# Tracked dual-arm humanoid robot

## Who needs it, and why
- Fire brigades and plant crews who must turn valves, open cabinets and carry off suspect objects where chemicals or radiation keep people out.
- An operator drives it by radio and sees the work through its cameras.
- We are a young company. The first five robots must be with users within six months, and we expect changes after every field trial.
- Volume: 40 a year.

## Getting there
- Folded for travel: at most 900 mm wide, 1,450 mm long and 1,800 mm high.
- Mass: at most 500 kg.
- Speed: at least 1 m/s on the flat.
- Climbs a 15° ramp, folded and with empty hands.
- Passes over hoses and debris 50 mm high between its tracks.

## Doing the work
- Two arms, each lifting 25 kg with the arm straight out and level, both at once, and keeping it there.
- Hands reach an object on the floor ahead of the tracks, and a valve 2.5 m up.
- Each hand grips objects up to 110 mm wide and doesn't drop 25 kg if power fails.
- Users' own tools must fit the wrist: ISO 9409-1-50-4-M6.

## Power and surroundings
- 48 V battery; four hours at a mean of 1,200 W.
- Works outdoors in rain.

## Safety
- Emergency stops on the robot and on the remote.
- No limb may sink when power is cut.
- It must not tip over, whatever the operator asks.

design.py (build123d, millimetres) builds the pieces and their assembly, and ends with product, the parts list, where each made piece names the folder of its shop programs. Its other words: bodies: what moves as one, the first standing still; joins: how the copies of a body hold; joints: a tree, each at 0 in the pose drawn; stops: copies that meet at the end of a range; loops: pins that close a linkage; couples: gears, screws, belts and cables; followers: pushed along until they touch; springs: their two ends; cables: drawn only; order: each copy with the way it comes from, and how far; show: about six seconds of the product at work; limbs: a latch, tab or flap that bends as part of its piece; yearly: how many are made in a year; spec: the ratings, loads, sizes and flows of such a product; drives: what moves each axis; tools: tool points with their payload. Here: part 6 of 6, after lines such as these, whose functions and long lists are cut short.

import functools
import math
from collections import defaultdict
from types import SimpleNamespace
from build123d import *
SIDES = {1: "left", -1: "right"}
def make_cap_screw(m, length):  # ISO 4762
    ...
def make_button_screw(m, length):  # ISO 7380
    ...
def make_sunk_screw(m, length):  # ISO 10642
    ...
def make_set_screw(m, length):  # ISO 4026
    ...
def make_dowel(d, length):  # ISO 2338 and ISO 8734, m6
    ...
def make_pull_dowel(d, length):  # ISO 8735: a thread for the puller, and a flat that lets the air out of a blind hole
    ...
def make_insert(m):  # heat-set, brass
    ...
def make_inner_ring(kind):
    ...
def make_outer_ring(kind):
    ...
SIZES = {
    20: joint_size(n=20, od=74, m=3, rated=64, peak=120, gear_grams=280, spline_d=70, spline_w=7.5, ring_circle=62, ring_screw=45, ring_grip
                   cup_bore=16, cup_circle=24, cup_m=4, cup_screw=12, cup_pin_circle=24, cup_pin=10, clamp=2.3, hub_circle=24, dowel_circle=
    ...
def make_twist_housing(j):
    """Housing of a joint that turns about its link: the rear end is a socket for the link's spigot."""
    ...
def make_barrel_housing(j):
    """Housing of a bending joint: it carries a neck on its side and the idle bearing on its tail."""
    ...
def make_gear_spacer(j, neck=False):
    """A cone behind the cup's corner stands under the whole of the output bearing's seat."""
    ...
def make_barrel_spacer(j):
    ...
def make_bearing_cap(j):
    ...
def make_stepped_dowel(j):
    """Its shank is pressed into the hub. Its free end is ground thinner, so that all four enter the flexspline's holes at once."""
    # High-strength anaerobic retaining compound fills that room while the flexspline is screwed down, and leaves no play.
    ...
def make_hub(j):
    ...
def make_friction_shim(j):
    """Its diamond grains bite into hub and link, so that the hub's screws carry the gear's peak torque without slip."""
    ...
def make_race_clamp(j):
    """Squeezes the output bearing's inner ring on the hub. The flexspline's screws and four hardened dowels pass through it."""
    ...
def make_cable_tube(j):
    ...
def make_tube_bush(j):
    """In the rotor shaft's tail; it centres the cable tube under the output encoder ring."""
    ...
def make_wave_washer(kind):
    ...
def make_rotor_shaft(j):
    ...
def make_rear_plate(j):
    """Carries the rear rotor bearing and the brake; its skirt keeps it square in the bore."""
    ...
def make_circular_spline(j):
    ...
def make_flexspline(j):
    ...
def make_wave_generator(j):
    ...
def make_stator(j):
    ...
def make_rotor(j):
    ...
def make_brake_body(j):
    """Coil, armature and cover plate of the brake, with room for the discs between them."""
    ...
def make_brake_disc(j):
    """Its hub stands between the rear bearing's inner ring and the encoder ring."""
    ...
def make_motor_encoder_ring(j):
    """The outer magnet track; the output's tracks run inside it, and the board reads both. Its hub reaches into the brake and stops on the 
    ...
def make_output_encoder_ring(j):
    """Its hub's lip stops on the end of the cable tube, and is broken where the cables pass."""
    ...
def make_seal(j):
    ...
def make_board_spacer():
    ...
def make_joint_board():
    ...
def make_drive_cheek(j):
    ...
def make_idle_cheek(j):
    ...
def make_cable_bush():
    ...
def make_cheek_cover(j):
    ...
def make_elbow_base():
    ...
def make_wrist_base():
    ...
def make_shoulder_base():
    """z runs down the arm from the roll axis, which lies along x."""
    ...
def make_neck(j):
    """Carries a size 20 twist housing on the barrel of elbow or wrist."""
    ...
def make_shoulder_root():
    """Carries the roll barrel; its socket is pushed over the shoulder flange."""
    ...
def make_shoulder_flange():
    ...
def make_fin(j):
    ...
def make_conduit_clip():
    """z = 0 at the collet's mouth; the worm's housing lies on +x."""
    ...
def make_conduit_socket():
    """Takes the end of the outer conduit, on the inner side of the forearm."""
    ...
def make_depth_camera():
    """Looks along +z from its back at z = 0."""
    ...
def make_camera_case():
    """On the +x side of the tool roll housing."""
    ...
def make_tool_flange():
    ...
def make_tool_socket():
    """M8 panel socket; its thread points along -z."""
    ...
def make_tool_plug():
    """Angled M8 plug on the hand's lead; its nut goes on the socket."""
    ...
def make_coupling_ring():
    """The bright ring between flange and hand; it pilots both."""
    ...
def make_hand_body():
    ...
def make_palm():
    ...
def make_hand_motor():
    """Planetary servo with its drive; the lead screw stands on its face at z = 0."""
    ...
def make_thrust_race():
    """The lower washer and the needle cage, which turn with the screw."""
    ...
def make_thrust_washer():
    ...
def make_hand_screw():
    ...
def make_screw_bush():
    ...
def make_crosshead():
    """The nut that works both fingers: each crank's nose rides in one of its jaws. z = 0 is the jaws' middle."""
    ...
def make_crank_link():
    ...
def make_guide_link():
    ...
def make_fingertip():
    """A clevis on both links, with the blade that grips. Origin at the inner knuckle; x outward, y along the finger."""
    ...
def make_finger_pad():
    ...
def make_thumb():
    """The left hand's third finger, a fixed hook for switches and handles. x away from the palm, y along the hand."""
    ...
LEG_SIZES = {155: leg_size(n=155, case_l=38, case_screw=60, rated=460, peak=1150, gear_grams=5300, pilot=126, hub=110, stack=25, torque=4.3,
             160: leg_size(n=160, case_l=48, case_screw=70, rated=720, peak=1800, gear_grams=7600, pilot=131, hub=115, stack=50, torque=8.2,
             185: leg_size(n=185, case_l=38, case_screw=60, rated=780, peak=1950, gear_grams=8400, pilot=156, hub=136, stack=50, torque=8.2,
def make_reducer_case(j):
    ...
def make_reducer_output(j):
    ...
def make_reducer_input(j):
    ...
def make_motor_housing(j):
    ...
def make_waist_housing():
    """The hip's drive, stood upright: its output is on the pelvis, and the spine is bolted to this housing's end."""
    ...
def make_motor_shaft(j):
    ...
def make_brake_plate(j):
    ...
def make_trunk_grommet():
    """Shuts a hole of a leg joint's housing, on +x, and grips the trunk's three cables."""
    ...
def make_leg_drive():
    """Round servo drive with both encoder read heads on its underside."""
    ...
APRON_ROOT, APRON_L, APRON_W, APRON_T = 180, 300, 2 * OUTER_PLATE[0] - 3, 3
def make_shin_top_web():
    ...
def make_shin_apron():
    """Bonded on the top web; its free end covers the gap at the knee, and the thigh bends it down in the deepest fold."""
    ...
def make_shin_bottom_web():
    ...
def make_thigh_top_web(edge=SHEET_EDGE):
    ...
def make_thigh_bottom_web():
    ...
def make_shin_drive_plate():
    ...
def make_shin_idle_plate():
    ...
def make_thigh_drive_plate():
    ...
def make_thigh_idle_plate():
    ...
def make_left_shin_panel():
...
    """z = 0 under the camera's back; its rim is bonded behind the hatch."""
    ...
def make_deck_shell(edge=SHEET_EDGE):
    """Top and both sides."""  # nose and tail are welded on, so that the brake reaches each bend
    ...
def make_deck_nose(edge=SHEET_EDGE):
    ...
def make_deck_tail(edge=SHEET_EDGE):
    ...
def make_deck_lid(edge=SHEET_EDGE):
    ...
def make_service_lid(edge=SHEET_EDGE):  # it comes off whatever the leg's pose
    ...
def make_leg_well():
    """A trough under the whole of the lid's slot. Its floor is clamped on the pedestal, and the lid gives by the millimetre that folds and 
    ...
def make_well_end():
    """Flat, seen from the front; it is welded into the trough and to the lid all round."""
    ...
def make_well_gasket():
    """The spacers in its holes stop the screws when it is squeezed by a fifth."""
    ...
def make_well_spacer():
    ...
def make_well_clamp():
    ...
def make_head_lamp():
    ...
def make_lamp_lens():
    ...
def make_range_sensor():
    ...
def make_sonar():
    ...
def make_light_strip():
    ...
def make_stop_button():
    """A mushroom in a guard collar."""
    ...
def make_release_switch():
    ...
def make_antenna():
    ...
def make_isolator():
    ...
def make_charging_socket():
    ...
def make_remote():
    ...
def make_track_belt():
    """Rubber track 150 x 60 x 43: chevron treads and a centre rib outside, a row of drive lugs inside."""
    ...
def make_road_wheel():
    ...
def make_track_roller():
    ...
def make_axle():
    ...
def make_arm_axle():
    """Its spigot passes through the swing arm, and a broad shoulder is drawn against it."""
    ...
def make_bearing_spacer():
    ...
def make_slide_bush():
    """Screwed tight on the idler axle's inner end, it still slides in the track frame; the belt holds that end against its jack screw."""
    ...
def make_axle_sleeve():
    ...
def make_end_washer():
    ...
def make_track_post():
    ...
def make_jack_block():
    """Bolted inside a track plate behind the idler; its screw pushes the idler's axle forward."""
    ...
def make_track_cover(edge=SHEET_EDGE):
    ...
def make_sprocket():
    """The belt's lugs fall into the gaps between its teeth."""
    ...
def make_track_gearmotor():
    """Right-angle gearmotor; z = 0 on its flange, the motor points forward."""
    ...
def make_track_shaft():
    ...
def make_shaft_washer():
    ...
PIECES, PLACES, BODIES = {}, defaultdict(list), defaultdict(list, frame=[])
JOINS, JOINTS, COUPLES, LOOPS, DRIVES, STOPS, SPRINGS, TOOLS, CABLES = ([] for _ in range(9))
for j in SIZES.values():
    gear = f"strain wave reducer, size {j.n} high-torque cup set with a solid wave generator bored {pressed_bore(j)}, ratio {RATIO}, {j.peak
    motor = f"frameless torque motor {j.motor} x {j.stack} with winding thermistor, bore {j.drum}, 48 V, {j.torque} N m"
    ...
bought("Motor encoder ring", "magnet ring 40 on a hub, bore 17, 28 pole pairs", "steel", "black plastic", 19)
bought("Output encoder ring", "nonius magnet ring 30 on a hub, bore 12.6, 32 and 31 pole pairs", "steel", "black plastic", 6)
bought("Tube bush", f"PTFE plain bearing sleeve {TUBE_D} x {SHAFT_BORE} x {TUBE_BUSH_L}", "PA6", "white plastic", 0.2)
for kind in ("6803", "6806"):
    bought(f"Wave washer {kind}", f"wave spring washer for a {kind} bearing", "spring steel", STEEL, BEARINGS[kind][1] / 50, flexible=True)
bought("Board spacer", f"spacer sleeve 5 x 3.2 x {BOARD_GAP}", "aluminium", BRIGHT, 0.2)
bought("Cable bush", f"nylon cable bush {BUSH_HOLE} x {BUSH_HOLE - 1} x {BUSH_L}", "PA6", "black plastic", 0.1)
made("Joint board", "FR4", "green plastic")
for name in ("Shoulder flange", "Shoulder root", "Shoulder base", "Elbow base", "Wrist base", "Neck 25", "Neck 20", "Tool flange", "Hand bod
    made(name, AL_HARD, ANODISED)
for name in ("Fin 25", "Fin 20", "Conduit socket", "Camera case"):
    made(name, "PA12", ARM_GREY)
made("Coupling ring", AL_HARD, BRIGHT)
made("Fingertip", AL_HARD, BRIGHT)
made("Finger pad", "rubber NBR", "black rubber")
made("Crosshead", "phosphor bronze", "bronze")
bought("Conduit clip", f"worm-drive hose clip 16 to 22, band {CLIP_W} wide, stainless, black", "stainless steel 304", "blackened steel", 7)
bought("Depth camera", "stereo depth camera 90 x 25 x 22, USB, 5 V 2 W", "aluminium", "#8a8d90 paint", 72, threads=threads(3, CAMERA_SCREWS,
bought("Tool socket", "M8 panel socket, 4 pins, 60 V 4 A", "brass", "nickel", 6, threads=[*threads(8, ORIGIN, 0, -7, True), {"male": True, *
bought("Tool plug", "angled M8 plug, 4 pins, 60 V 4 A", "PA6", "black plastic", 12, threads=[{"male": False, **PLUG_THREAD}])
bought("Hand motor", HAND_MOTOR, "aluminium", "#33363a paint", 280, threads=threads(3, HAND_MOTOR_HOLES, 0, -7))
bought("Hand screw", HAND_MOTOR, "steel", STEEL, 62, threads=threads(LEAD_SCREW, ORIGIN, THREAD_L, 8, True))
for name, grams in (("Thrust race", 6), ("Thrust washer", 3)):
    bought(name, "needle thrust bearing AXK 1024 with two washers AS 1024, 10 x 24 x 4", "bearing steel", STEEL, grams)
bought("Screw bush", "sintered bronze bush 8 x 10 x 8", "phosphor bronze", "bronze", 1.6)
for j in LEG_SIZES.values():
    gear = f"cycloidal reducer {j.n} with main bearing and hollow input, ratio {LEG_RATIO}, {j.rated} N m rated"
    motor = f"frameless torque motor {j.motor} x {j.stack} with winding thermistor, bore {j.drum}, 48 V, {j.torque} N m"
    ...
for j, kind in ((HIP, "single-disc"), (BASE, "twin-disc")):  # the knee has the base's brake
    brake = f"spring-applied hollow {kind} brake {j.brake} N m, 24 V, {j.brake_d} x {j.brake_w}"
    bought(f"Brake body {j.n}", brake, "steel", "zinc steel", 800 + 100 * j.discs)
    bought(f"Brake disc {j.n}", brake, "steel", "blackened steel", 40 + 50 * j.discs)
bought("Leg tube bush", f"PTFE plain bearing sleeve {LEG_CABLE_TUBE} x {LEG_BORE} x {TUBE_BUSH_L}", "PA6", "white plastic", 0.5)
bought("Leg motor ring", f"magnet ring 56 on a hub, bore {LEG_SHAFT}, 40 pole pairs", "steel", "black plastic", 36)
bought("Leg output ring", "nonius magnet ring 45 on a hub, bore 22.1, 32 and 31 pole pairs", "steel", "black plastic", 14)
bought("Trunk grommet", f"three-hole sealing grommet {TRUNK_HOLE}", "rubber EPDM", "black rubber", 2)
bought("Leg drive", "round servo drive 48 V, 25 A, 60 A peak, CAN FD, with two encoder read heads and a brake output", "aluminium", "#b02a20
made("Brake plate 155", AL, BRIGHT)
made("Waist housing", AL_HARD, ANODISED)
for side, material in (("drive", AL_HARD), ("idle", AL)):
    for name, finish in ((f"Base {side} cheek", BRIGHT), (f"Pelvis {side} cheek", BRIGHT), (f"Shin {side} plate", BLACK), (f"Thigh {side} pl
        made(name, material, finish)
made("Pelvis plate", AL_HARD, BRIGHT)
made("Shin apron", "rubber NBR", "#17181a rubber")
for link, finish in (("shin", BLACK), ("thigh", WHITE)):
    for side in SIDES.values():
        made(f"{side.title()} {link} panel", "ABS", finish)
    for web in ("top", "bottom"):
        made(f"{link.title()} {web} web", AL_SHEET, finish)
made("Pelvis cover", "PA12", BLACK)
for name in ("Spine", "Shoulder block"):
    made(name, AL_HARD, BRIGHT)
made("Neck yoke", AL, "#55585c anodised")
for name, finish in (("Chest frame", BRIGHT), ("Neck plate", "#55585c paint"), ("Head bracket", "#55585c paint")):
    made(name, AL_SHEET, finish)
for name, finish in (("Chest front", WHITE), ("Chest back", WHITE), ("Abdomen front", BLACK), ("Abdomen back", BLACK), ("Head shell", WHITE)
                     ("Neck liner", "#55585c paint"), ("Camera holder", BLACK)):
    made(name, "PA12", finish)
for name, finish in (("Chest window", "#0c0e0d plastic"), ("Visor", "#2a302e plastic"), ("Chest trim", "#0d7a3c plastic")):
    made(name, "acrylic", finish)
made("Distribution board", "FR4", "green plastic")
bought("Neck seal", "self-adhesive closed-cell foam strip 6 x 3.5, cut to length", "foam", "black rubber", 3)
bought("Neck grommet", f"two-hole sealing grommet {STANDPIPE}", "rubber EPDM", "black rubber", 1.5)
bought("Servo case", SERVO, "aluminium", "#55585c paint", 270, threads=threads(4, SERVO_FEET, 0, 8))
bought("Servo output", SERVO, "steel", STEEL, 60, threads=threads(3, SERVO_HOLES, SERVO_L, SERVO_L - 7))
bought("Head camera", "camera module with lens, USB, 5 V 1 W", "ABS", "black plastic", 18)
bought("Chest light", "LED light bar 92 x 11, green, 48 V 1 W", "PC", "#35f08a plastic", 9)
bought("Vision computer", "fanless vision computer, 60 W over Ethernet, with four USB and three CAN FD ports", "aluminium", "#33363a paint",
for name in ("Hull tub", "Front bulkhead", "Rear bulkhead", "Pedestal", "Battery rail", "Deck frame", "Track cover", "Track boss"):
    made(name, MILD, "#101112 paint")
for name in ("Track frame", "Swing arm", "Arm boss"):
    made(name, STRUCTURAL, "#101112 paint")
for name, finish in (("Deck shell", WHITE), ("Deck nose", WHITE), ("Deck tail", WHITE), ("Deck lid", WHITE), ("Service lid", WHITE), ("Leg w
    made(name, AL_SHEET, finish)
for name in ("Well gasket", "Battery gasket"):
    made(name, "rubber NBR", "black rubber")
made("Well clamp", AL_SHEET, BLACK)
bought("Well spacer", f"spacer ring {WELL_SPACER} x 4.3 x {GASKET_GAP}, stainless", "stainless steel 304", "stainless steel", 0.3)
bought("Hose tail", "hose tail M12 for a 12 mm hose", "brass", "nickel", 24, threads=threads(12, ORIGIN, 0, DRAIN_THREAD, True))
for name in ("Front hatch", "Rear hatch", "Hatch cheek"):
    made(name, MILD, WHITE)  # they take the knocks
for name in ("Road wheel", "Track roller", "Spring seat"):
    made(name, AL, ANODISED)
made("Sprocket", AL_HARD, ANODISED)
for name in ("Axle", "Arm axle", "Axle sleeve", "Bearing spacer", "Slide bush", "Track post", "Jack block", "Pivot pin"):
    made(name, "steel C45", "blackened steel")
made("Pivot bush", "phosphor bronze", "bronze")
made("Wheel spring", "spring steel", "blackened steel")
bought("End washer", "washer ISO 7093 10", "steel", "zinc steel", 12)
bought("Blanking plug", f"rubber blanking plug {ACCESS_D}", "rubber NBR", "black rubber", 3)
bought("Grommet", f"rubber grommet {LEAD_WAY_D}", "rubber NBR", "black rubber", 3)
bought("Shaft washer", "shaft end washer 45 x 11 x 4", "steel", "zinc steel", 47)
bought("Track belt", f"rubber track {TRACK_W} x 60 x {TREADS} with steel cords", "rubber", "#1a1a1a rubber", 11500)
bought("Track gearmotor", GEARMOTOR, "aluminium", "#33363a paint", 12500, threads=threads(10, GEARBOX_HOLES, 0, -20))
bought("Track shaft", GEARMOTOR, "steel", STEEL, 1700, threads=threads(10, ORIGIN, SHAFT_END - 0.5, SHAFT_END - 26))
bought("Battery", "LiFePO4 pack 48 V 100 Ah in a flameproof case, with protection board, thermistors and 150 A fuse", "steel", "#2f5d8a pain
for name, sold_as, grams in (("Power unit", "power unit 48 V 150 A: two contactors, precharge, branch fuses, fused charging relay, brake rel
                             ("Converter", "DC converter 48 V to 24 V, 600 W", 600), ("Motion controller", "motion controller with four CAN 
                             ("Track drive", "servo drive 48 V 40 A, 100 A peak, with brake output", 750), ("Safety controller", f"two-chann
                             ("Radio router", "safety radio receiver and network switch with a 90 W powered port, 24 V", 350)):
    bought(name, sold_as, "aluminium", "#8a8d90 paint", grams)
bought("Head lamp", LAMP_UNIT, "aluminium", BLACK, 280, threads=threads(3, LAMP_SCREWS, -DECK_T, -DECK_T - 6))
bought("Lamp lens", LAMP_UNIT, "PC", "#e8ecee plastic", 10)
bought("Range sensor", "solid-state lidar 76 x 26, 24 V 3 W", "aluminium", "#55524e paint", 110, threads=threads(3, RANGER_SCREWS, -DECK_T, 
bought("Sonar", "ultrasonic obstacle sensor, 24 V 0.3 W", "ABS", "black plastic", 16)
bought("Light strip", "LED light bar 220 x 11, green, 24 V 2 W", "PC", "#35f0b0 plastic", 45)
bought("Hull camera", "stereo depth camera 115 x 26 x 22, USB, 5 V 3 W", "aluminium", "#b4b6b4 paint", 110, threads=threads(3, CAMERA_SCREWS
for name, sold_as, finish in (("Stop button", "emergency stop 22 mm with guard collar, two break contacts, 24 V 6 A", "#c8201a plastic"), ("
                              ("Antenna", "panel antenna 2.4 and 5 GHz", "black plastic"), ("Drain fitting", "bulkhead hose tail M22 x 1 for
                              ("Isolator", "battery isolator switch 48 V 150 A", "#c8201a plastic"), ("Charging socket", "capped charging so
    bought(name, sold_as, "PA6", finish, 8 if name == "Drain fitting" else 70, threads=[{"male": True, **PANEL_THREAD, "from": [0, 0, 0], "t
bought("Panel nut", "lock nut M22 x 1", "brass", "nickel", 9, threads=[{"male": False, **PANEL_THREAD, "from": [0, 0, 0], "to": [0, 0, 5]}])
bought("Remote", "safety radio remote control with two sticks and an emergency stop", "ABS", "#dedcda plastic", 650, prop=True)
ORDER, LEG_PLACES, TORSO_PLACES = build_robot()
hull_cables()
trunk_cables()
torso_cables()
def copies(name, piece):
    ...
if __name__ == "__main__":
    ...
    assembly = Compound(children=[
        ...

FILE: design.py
        *copies("Cap screw M12x30", make_cap_screw(12, 30)),  # Cap screw M12x30
        *copies("Track roller", make_track_roller()),  # Track roller
        *copies("Inner ring 6004", make_inner_ring("6004")),  # Inner ring 6004
        *copies("Outer ring 6004", make_outer_ring("6004")),  # Outer ring 6004
        *copies("Bearing spacer", make_bearing_spacer()),  # Bearing spacer
        *copies("Arm axle", make_arm_axle()),  # Arm axle
        *copies("Axle sleeve", make_axle_sleeve()),  # Axle sleeve
        *copies("End washer", make_end_washer()),  # End washer
        *copies("Cap screw M10x20", make_cap_screw(10, 20)),  # Cap screw M10x20
        *copies("Button screw M10x20", make_button_screw(10, 20)),  # Button screw M10x20
        *copies("Jack block", make_jack_block()),  # Jack block
        *copies("Road wheel", make_road_wheel()),  # Road wheel
        *copies("Axle", make_axle()),  # Axle
        *copies("Slide bush", make_slide_bush()),  # Slide bush
        *copies("Cap screw M10x25", make_cap_screw(10, 25)),  # Cap screw M10x25
        *copies("Set screw M8x60", make_set_screw(8, 60)),  # Set screw M8x60
        *copies("Track gearmotor", make_track_gearmotor()),  # Track gearmotor
        *copies("Track shaft", make_track_shaft()),  # Track shaft
        *copies("Track post", make_track_post()),  # Track post
        *copies("Track belt", make_track_belt()),  # Track belt
        *copies("Sprocket", make_sprocket()),  # Sprocket
        *copies("Shaft washer", make_shaft_washer()),  # Shaft washer
        *copies("Track cover", make_track_cover()),  # Track cover
        *copies("Motion controller", make_motion_controller()),  # Motion controller
        *copies("Cap screw M4x8", make_cap_screw(4, 8)),  # Cap screw M4x8
        *copies("Converter", make_converter()),  # Converter
        *copies("Radio router", make_radio_router()),  # Radio router
        *copies("Track drive", make_track_drive()),  # Track drive
        *copies("Power unit", make_power_unit()),  # Power unit
        *copies("Safety controller", make_safety_controller()),  # Safety controller
        *copies("Deck shell", make_deck_shell()),  # Deck shell
        *copies("Deck nose", make_deck_nose()),  # Deck nose
        *copies("Deck tail", make_deck_tail()),  # Deck tail
        *copies("Head lamp", make_head_lamp()),  # Head lamp
        *copies("Lamp lens", make_lamp_lens()),  # Lamp lens
        *copies("Button screw M3x8", make_button_screw(3, 8)),  # Button screw M3x8
        *copies("Range sensor", make_range_sensor()),  # Range sensor
        *copies("Sonar", make_sonar()),  # Sonar
        *copies("Light strip", make_light_strip()),  # Light strip
        *copies("Stop button", make_stop_button()),  # Stop button
        *copies("Release switch", make_release_switch()),  # Release switch
        *copies("Isolator", make_isolator()),  # Isolator
        *copies("Charging socket", make_charging_socket()),  # Charging socket
        *copies("Antenna", make_antenna()),  # Antenna
        *copies("Button screw M4x8", make_button_screw(4, 8)),  # Button screw M4x8
        *copies("Deck lid", make_deck_lid()),  # Deck lid
        *copies("Leg well", make_leg_well()),  # Leg well
        *copies("Well end", make_well_end()),  # Well end
        *copies("Well gasket", make_well_gasket()),  # Well gasket
        *copies("Well spacer", make_well_spacer()),  # Well spacer
        *copies("Well clamp", make_well_clamp()),  # Well clamp
        *copies("Sunk screw M4x16", make_sunk_screw(4, 16)),  # Sunk screw M4x16
        *copies("Base drive cheek", make_base_drive_cheek()),  # Base drive cheek
        *copies("Motor housing 185", make_motor_housing(LEG_SIZES[185])),  # Motor housing 185
        *copies("Stator 185", make_stator(LEG_SIZES[185])),  # Stator 185
        *copies("Motor shaft 185", make_motor_shaft(LEG_SIZES[185])),  # Motor shaft 185
        *copies("Rotor 185", make_rotor(LEG_SIZES[185])),  # Rotor 185
        *copies("Inner ring 6806", make_inner_ring("6806")),  # Inner ring 6806
        *copies("Outer ring 6806", make_outer_ring("6806")),  # Outer ring 6806
        *copies("Wave washer 6806", make_wave_washer("6806")),  # Wave washer 6806
        *copies("Brake plate 155", make_brake_plate(LEG_SIZES[155])),  # Brake plate 155
        *copies("Sunk screw M4x12", make_sunk_screw(4, 12)),  # Sunk screw M4x12
        *copies("Brake body 185", make_brake_body(LEG_SIZES[185])),  # Brake body 185
        *copies("Brake disc 185", make_brake_disc(LEG_SIZES[185])),  # Brake disc 185
        *copies("Reducer case 185", make_reducer_case(LEG_SIZES[185])),  # Reducer case 185
        *copies("Reducer output 185", make_reducer_output(LEG_SIZES[185])),  # Reducer output 185
        *copies("Reducer input 185", make_reducer_input(LEG_SIZES[185])),  # Reducer input 185
        *copies("Cap screw M6x20", make_cap_screw(6, 20)),  # Cap screw M6x20
        *copies("Cable tube 185", make_cable_tube(LEG_SIZES[185])),  # Cable tube 185
        *copies("Leg tube bush", make_tube_bush(LEG_SIZES[155])),  # Leg tube bush
        *copies("Leg motor ring", make_motor_encoder_ring(LEG_SIZES[155])),  # Leg motor ring
        *copies("Leg output ring", make_output_encoder_ring(LEG_SIZES[155])),  # Leg output ring
        *copies("Board spacer", make_board_spacer()),  # Board spacer
        *copies("Leg drive", make_leg_drive()),  # Leg drive
        *copies("Cap screw M3x40", make_cap_screw(3, 40)),  # Cap screw M3x40
        *copies("Trunk grommet", make_trunk_grommet()),  # Trunk grommet
        *copies("Cap screw M8x60", make_cap_screw(8, 60)),  # Cap screw M8x60
        *copies("Base idle cheek", make_base_idle_cheek()),  # Base idle cheek
        *copies("Inner ring KA047", make_inner_ring("KA047")),  # Inner ring KA047
        *copies("Outer ring KA047", make_outer_ring("KA047")),  # Outer ring KA047
        *copies("Thigh drive plate", make_thigh_drive_plate()),  # Thigh drive plate
        *copies("Motor housing 160", make_motor_housing(LEG_SIZES[160])),  # Motor housing 160
        *copies("Stator 160", make_stator(LEG_SIZES[160])),  # Stator 160
        *copies("Motor shaft 160", make_motor_shaft(LEG_SIZES[160])),  # Motor shaft 160
        *copies("Rotor 160", make_rotor(LEG_SIZES[160])),  # Rotor 160
        *copies("Reducer case 160", make_reducer_case(LEG_SIZES[160])),  # Reducer case 160
        *copies("Reducer output 160", make_reducer_output(LEG_SIZES[160])),  # Reducer output 160
        *copies("Reducer input 160", make_reducer_input(LEG_SIZES[160])),  # Reducer input 160
        *copies("Cable tube 160", make_cable_tube(LEG_SIZES[160])),  # Cable tube 160
        *copies("Cap screw M8x70", make_cap_screw(8, 70)),  # Cap screw M8x70
        *copies("Motor housing 155", make_motor_housing(LEG_SIZES[155])),  # Motor housing 155
        *copies("Stator 155", make_stator(LEG_SIZES[155])),  # Stator 155
        *copies("Motor shaft 155", make_motor_shaft(LEG_SIZES[155])),  # Motor shaft 155
        *copies("Rotor 155", make_rotor(LEG_SIZES[155])),  # Rotor 155
        *copies("Brake body 155", make_brake_body(LEG_SIZES[155])),  # Brake body 155
        *copies("Brake disc 155", make_brake_disc(LEG_SIZES[155])),  # Brake disc 155
        *copies("Reducer case 155", make_reducer_case(LEG_SIZES[155])),  # Reducer case 155
        *copies("Reducer output 155", make_reducer_output(LEG_SIZES[155])),  # Reducer output 155
        *copies("Reducer input 155", make_reducer_input(LEG_SIZES[155])),  # Reducer input 155
        *copies("Cable tube 155", make_cable_tube(LEG_SIZES[155])),  # Cable tube 155
        *copies("Cap screw M3x35", make_cap_screw(3, 35)),  # Cap screw M3x35
        *copies("Thigh top web", make_thigh_top_web()),  # Thigh top web
        *copies("Thigh bottom web", make_thigh_bottom_web()),  # Thigh bottom web
        *copies("Cap screw M6x12", make_cap_screw(6, 12)),  # Cap screw M6x12
        *copies("Thigh idle plate", make_thigh_idle_plate()),  # Thigh idle plate
        *copies("Left thigh panel", make_left_thigh_panel()),  # Left thigh panel
        *copies("Right thigh panel", make_right_thigh_panel()),  # Right thigh panel
        *copies("Shin drive plate", make_shin_drive_plate()),  # Shin drive plate
        *copies("Cap screw M8x16", make_cap_screw(8, 16)),  # Cap screw M8x16
        *copies("Shin top web", make_shin_top_web()),  # Shin top web
        *copies("Shin bottom web", make_shin_bottom_web()),  # Shin bottom web
        *copies("Shin apron", make_shin_apron()),  # Shin apron
        *copies("Shin idle plate", make_shin_idle_plate()),  # Shin idle plate
        *copies("Left shin panel", make_left_shin_panel()),  # Left shin panel
        *copies("Right shin panel", make_right_shin_panel()),  # Right shin panel
        *copies("Pelvis drive cheek", make_pelvis_drive_cheek()),  # Pelvis drive cheek
        *copies("Pelvis idle cheek", make_pelvis_idle_cheek()),  # Pelvis idle cheek
        *copies("Cap screw M10x35", make_cap_screw(10, 35)),  # Cap screw M10x35
        *copies("Cap screw M10x30", make_cap_screw(10, 30)),  # Cap screw M10x30
        *copies("Blanking plug", make_blanking_plug()),  # Blanking plug
        *copies("Service lid", make_service_lid()),  # Service lid
        *copies("Battery", make_battery()),  # Battery
        *copies("Battery gasket", make_battery_gasket()),  # Battery gasket
        *copies("Front hatch", make_front_hatch()),  # Front hatch
        *copies("Hatch cheek", make_hatch_cheek()),  # Hatch cheek
        *copies("Camera holder", make_camera_holder()),  # Camera holder
        *copies("Hull camera", make_hull_camera()),  # Hull camera
        *copies("Cap screw M3x8", make_cap_screw(3, 8)),  # Cap screw M3x8
        *copies("Rear hatch", make_rear_hatch()),  # Rear hatch
        *copies("Button screw M5x8", make_button_screw(5, 8)),  # Button screw M5x8
        *copies("Pelvis plate", make_pelvis_plate()),  # Pelvis plate
        *copies("Waist housing", make_waist_housing()),  # Waist housing
        *copies("Sunk screw M4x25", make_sunk_screw(4, 25)),  # Sunk screw M4x25
        *copies("Cap screw M8x50", make_cap_screw(8, 50)),  # Cap screw M8x50
        *copies("Pelvis cover", make_pelvis_cover()),  # Pelvis cover
        *copies("Shoulder block", make_shoulder_block()),  # Shoulder block
        *copies("Twist housing 32", make_twist_housing(SIZES[32])),  # Twist housing 32
        *copies("Stator 32", make_stator(SIZES[32])),  # Stator 32
        *copies("Rotor shaft 32", make_rotor_shaft(SIZES[32])),  # Rotor shaft 32
        *copies("Rotor 32", make_rotor(SIZES[32])),  # Rotor 32
        *copies("Inner ring 6803", make_inner_ring("6803")),  # Inner ring 6803
        *copies("Outer ring 6803", make_outer_ring("6803")),  # Outer ring 6803
        *copies("Wave washer 6803", make_wave_washer("6803")),  # Wave washer 6803
        *copies("Rear plate 32", make_rear_plate(SIZES[32])),  # Rear plate 32
        *copies("Sunk screw M3x20", make_sunk_screw(3, 20)),  # Sunk screw M3x20
        *copies("Brake body 32", make_brake_body(SIZES[32])),  # Brake body 32
        *copies("Brake disc 32", make_brake_disc(SIZES[32])),  # Brake disc 32
        *copies("Wave generator 32", make_wave_generator(SIZES[32])),  # Wave generator 32
        *copies("Circular spline 32", make_circular_spline(SIZES[32])),  # Circular spline 32
        *copies("Hub 32", make_hub(SIZES[32])),  # Hub 32
        *copies("Stepped dowel 5x16", make_stepped_dowel(SIZES[32])),  # Stepped dowel 5x16
        *copies("Dowel 5x16", make_dowel(5, 16)),  # Dowel 5x16
        *copies("Inner ring RB6013", make_inner_ring("RB6013")),  # Inner ring RB6013
        *copies("Outer ring RB6013", make_outer_ring("RB6013")),  # Outer ring RB6013
        *copies("Gear spacer 32", make_gear_spacer(SIZES[32])),  # Gear spacer 32
        *copies("Race clamp 32", make_race_clamp(SIZES[32])),  # Race clamp 32
        *copies("Flexspline 32", make_flexspline(SIZES[32])),  # Flexspline 32
        *copies("Cap screw M8x20", make_cap_screw(8, 20)),  # Cap screw M8x20
        *copies("Cable tube 32", make_cable_tube(SIZES[32])),  # Cable tube 32
        *copies("Dowel 5x8", make_dowel(5, 8)),  # Dowel 5x8
        *copies("Bearing cap 32", make_bearing_cap(SIZES[32])),  # Bearing cap 32
        *copies("Cap screw M5x65", make_cap_screw(5, 65)),  # Cap screw M5x65
        *copies("Seal 32", make_seal(SIZES[32])),  # Seal 32
        *copies("Friction shim 32", make_friction_shim(SIZES[32])),  # Friction shim 32
        *copies("Tube bush", make_tube_bush(SIZES[20])),  # Tube bush
        *copies("Motor encoder ring", make_motor_encoder_ring(SIZES[20])),  # Motor encoder ring
        *copies("Output encoder ring", make_output_encoder_ring(SIZES[20])),  # Output encoder ring
        *copies("Joint board", make_joint_board()),  # Joint board
        *copies("Cap screw M3x25", make_cap_screw(3, 25)),  # Cap screw M3x25
        *copies("Sunk screw M6x25", make_sunk_screw(6, 25)),  # Sunk screw M6x25
        *copies("Dowel 6x24", make_pull_dowel(6, 24)),  # Dowel 6x24
        *copies("Spine", make_spine()),  # Spine
        *copies("Dowel 6x12", make_dowel(6, 12)),  # Dowel 6x12
        *copies("Cap screw M8x30", make_cap_screw(8, 30)),  # Cap screw M8x30
        *copies("Cap screw M8x25", make_cap_screw(8, 25)),  # Cap screw M8x25
        *copies("Chest frame", make_chest_frame()),  # Chest frame
        *copies("Button screw M6x12", make_button_screw(6, 12)),  # Button screw M6x12
        *copies("Distribution board", make_distribution_board()),  # Distribution board
        *copies("Cap screw M3x10", make_cap_screw(3, 10)),  # Cap screw M3x10
        *copies("Vision computer", make_vision_computer()),  # Vision computer
        *copies("Neck plate", make_neck_plate()),  # Neck plate
        *copies("Servo case", make_servo_case()),  # Servo case
        *copies("Servo output", make_servo_output()),  # Servo output
        *copies("Sunk screw M4x10", make_sunk_screw(4, 10)),  # Sunk screw M4x10
        *copies("Neck liner", make_neck_liner()),  # Neck liner
        *copies("Neck seal", make_neck_seal()),  # Neck seal
        *copies("Neck grommet", make_neck_grommet()),  # Neck grommet
        *copies("Cap screw M4x10", make_cap_screw(4, 10)),  # Cap screw M4x10
        *copies("Neck yoke", make_neck_yoke()),  # Neck yoke
        *copies("Cap screw M4x12", make_cap_screw(4, 12)),  # Cap screw M4x12
        *copies("Head shell", make_head_shell()),  # Head shell
        *copies("Insert M4", make_insert(4)),  # Insert M4
        *copies("Head camera", make_head_camera()),  # Head camera
        *copies("Visor", make_visor()),  # Visor
        *copies("Ear cap", make_ear_cap()),  # Ear cap
        *copies("Head cap", make_head_cap()),  # Head cap
        *copies("Cap screw M4x14", make_cap_screw(4, 14)),  # Cap screw M4x14
        *copies("Head bracket", make_head_bracket()),  # Head bracket
        *copies("Shoulder flange", make_shoulder_flange()),  # Shoulder flange
        *copies("Barrel housing 32", make_barrel_housing(SIZES[32])),  # Barrel housing 32
        *copies("Barrel spacer 32", make_barrel_spacer(SIZES[32])),  # Barrel spacer 32
        *copies("Cable bush", make_cable_bush()),  # Cable bush
        *copies("Shoulder root", make_shoulder_root()),  # Shoulder root
        *copies("Inner ring KA035", make_inner_ring("KA035")),  # Inner ring KA035
        *copies("Outer ring KA035", make_outer_ring("KA035")),  # Outer ring KA035
        *copies("Drive cheek 32", make_drive_cheek(SIZES[32])),  # Drive cheek 32
        *copies("Twist housing 25", make_twist_housing(SIZES[25])),  # Twist housing 25
        *copies("Stator 25", make_stator(SIZES[25])),  # Stator 25
        *copies("Rotor shaft 25", make_rotor_shaft(SIZES[25])),  # Rotor shaft 25
        *copies("Rotor 25", make_rotor(SIZES[25])),  # Rotor 25
        *copies("Rear plate 25", make_rear_plate(SIZES[25])),  # Rear plate 25
        *copies("Sunk screw M3x12", make_sunk_screw(3, 12)),  # Sunk screw M3x12
        *copies("Brake body 25", make_brake_body(SIZES[25])),  # Brake body 25
        *copies("Brake disc 25", make_brake_disc(SIZES[25])),  # Brake disc 25
        *copies("Wave generator 25", make_wave_generator(SIZES[25])),  # Wave generator 25
        *copies("Circular spline 25", make_circular_spline(SIZES[25])),  # Circular spline 25
        *copies("Hub 25", make_hub(SIZES[25])),  # Hub 25
        *copies("Stepped dowel 4x12", make_stepped_dowel(SIZES[25])),  # Stepped dowel 4x12
        *copies("Inner ring RB4010", make_inner_ring("RB4010")),  # Inner ring RB4010
        *copies("Outer ring RB4010", make_outer_ring("RB4010")),  # Outer ring RB4010
        *copies("Gear spacer 25", make_gear_spacer(SIZES[25])),  # Gear spacer 25
        *copies("Race clamp 25", make_race_clamp(SIZES[25])),  # Race clamp 25
        *copies("Flexspline 25", make_flexspline(SIZES[25])),  # Flexspline 25
        *copies("Cap screw M6x14", make_cap_screw(6, 14)),  # Cap screw M6x14
        *copies("Cable tube 25", make_cable_tube(SIZES[25])),  # Cable tube 25
        *copies("Dowel 4x8", make_dowel(4, 8)),  # Dowel 4x8
        *copies("Bearing cap 25", make_bearing_cap(SIZES[25])),  # Bearing cap 25
        *copies("Cap screw M4x50", make_cap_screw(4, 50)),  # Cap screw M4x50
        *copies("Seal 25", make_seal(SIZES[25])),  # Seal 25
        *copies("Friction shim 25", make_friction_shim(SIZES[25])),  # Friction shim 25
        *copies("Cap screw M3x20", make_cap_screw(3, 20)),  # Cap screw M3x20
        *copies("Shoulder base", make_shoulder_base()),  # Shoulder base
        *copies("Cap screw M5x25", make_cap_screw(5, 25)),  # Cap screw M5x25
        *copies("Idle cheek 32", make_idle_cheek(SIZES[32])),  # Idle cheek 32
        *copies("Cheek cover 32", make_cheek_cover(SIZES[32])),  # Cheek cover 32
        *copies("Sunk screw M3x10", make_sunk_screw(3, 10)),  # Sunk screw M3x10

        *copies("Fin 25", make_fin(SIZES[25])),  # Fin 25
        *copies("Cap screw M3x6", make_cap_screw(3, 6)),  # Cap screw M3x6
        *copies("Elbow base", make_elbow_base()),  # Elbow base
        *copies("Cap screw M5x12", make_cap_screw(5, 12)),  # Cap screw M5x12
        *copies("Barrel housing 25", make_barrel_housing(SIZES[25])),  # Barrel housing 25
        *copies("Barrel spacer 25", make_barrel_spacer(SIZES[25])),  # Barrel spacer 25
        *copies("Neck 25", make_neck(SIZES[25])),  # Neck 25
        *copies("Cap screw M5x16", make_cap_screw(5, 16)),  # Cap screw M5x16
        *copies("Inner ring KA030", make_inner_ring("KA030")),  # Inner ring KA030
        *copies("Outer ring KA030", make_outer_ring("KA030")),  # Outer ring KA030
        *copies("Drive cheek 25", make_drive_cheek(SIZES[25])),  # Drive cheek 25
        *copies("Cap screw M5x10", make_cap_screw(5, 10)),  # Cap screw M5x10
        *copies("Idle cheek 25", make_idle_cheek(SIZES[25])),  # Idle cheek 25
        *copies("Cheek cover 25", make_cheek_cover(SIZES[25])),  # Cheek cover 25
        *copies("Twist housing 20", make_twist_housing(SIZES[20])),  # Twist housing 20
        *copies("Stator 20", make_stator(SIZES[20])),  # Stator 20
        *copies("Rotor shaft 20", make_rotor_shaft(SIZES[20])),  # Rotor shaft 20
        *copies("Rotor 20", make_rotor(SIZES[20])),  # Rotor 20
        *copies("Rear plate 20", make_rear_plate(SIZES[20])),  # Rear plate 20
        *copies("Brake body 20", make_brake_body(SIZES[20])),  # Brake body 20
        *copies("Brake disc 20", make_brake_disc(SIZES[20])),  # Brake disc 20
        *copies("Wave generator 20", make_wave_generator(SIZES[20])),  # Wave generator 20
        *copies("Circular spline 20", make_circular_spline(SIZES[20])),  # Circular spline 20
        *copies("Hub 20", make_hub(SIZES[20])),  # Hub 20
        *copies("Stepped dowel 3x10", make_stepped_dowel(SIZES[20])),  # Stepped dowel 3x10
        *copies("Inner ring RB3010", make_inner_ring("RB3010")),  # Inner ring RB3010
        *copies("Outer ring RB3010", make_outer_ring("RB3010")),  # Outer ring RB3010
        *copies("Gear spacer 20", make_gear_spacer(SIZES[20])),  # Gear spacer 20
        *copies("Race clamp 20", make_race_clamp(SIZES[20])),  # Race clamp 20
        *copies("Flexspline 20", make_flexspline(SIZES[20])),  # Flexspline 20
        *copies("Cable tube 20", make_cable_tube(SIZES[20])),  # Cable tube 20
        *copies("Dowel 3x8", make_dowel(3, 8)),  # Dowel 3x8
        *copies("Bearing cap 20", make_bearing_cap(SIZES[20])),  # Bearing cap 20
        *copies("Cap screw M3x45", make_cap_screw(3, 45)),  # Cap screw M3x45
        *copies("Seal 20", make_seal(SIZES[20])),  # Seal 20
        *copies("Friction shim 20", make_friction_shim(SIZES[20])),  # Friction shim 20
        *copies("Sunk screw M5x16", make_sunk_screw(5, 16)),  # Sunk screw M5x16
        *copies("Dowel 5x14", make_pull_dowel(5, 14)),  # Dowel 5x14
        *copies("Fin 20", make_fin(SIZES[20])),  # Fin 20
        *copies("Conduit socket", make_conduit_socket()),  # Conduit socket
        *copies("Conduit clip", make_conduit_clip()),  # Conduit clip
        *copies("Wrist base", make_wrist_base()),  # Wrist base
        *copies("Barrel housing 20", make_barrel_housing(SIZES[20])),  # Barrel housing 20
        *copies("Barrel spacer 20", make_barrel_spacer(SIZES[20])),  # Barrel spacer 20
        *copies("Neck 20", make_neck(SIZES[20])),  # Neck 20
        *copies("Cap screw M4x16", make_cap_screw(4, 16)),  # Cap screw M4x16
        *copies("Inner ring KA025", make_inner_ring("KA025")),  # Inner ring KA025
        *copies("Outer ring KA025", make_outer_ring("KA025")),  # Outer ring KA025
        *copies("Drive cheek 20", make_drive_cheek(SIZES[20])),  # Drive cheek 20
        *copies("Idle cheek 20", make_idle_cheek(SIZES[20])),  # Idle cheek 20
        *copies("Cheek cover 20", make_cheek_cover(SIZES[20])),  # Cheek cover 20
        *copies("Camera case", make_camera_case()),  # Camera case
        *copies("Depth camera", make_depth_camera()),  # Depth camera
        *copies("Tool flange", make_tool_flange()),  # Tool flange
        *copies("Tool socket", make_tool_socket()),  # Tool socket
        *copies("Tool plug", make_tool_plug()),  # Tool plug
        *copies("Coupling ring", make_coupling_ring()),  # Coupling ring
        *copies("Hand body", make_hand_body()),  # Hand body
        *copies("Dowel 6x14", make_dowel(6, 14)),  # Dowel 6x14
        *copies("Sunk screw M6x16", make_sunk_screw(6, 16)),  # Sunk screw M6x16
        *copies("Button screw M5x6", make_button_screw(5, 6)),  # Button screw M5x6
        *copies("Palm", make_palm()),  # Palm
        *copies("Screw bush", make_screw_bush()),  # Screw bush
        *copies("Crosshead", make_crosshead()),  # Crosshead
        *copies("Thrust washer", make_thrust_washer()),  # Thrust washer
        *copies("Thrust race", make_thrust_race()),  # Thrust race
        *copies("Hand motor", make_hand_motor()),  # Hand motor
        *copies("Hand screw", make_hand_screw()),  # Hand screw
        *copies("Cap screw M3x12", make_cap_screw(3, 12)),  # Cap screw M3x12
        *copies("Crank link", make_crank_link()),  # Crank link
        *copies("Dowel 5x32", make_dowel(5, 32)),  # Dowel 5x32
        *copies("Guide link", make_guide_link()),  # Guide link
        *copies("Fingertip", make_fingertip()),  # Fingertip
        *copies("Finger pad", make_finger_pad()),  # Finger pad
        *copies("Dowel 5x24", make_dowel(5, 24)),  # Dowel 5x24
        *copies("Thumb", make_thumb()),  # Thumb
        *copies("Sunk screw M3x8", make_sunk_screw(3, 8)),  # Sunk screw M3x8
        *copies("Abdomen front", make_abdomen_front()),  # Abdomen front
        *copies("Abdomen back", make_abdomen_back()),  # Abdomen back
        *copies("Chest front", make_chest_front()),  # Chest front
        *copies("Chest window", make_chest_window()),  # Chest window
        *copies("Chest trim", make_chest_trim()),  # Chest trim
        *copies("Chest light", make_chest_light()),  # Chest light
        *copies("Chest back", make_chest_back()),  # Chest back
        *copies("Remote", make_remote()),  # Remote
    ])

ARM_JOINTS = ("shoulder pitch", "shoulder roll", "arm twist", "elbow", "forearm twist", "wrist", "tool roll", "grip")


def arms(*values):
    return {f"{side} {joint}": value * (s if "twist" in joint or joint == "tool roll" else 1) for s, side in SIDES.items() for joint, value in zip(ARM_JOINTS, values)}


product = {
    "name": "Tracked dual-arm humanoid robot", "yearly": 40, "pieces": {name: PIECES[name] for name in PLACES}, "bodies": BODIES, "joins": JOINS, "joints": JOINTS, "stops": STOPS, "loops": LOOPS,
    "couples": COUPLES, "springs": SPRINGS, "drives": DRIVES, "tools": TOOLS, "cables": CABLES, "order": ORDER,
    "limbs": [{"name": "apron", "of": "Shin apron-1", "box": [[APRON_ROOT, -APRON_W, -1], [APRON_L + 1, APRON_W, APRON_T + 1]], "at": [APRON_ROOT, 0, 0], "axis": [0, 1, 0], "range": [0, 36]}],
    "followers": [{"joint": "apron", "between": ["Shin apron-1", "Thigh drive plate-1"], "toward": -1}],
    "show": [{"move": {"left track": 360, "right track": 360, "head pan": 35, **arms(15, 50, 0, 10, 0, 0, 0, 0)}, "seconds": 1.2},
             {"move": {"leg base": 40, "knee": -85, "hip": 45, "head pan": 0, "head tilt": 20, **arms(55, 15, 20, 10, -30, 15, 60, 0)}, "seconds": 1.8},
             {"move": arms(55, 15, 20, 10, -30, 15, 60, 16), "seconds": 0.6},
             {"move": {"waist": 50, "head tilt": -10, **arms(35, 20, 0, 60, 0, -35, 0, 16)}, "seconds": 1.2},
             {"move": {"leg base": 0, "knee": 0, "hip": 0, "waist": 0, "head tilt": 0, **arms(0, 0, 0, 0, 0, 0, 0, 0)}, "seconds": 1.8}],
    "spec": {"grams": 450000, "volts": 48, "watts": 1200, "run_hours": 4},
}
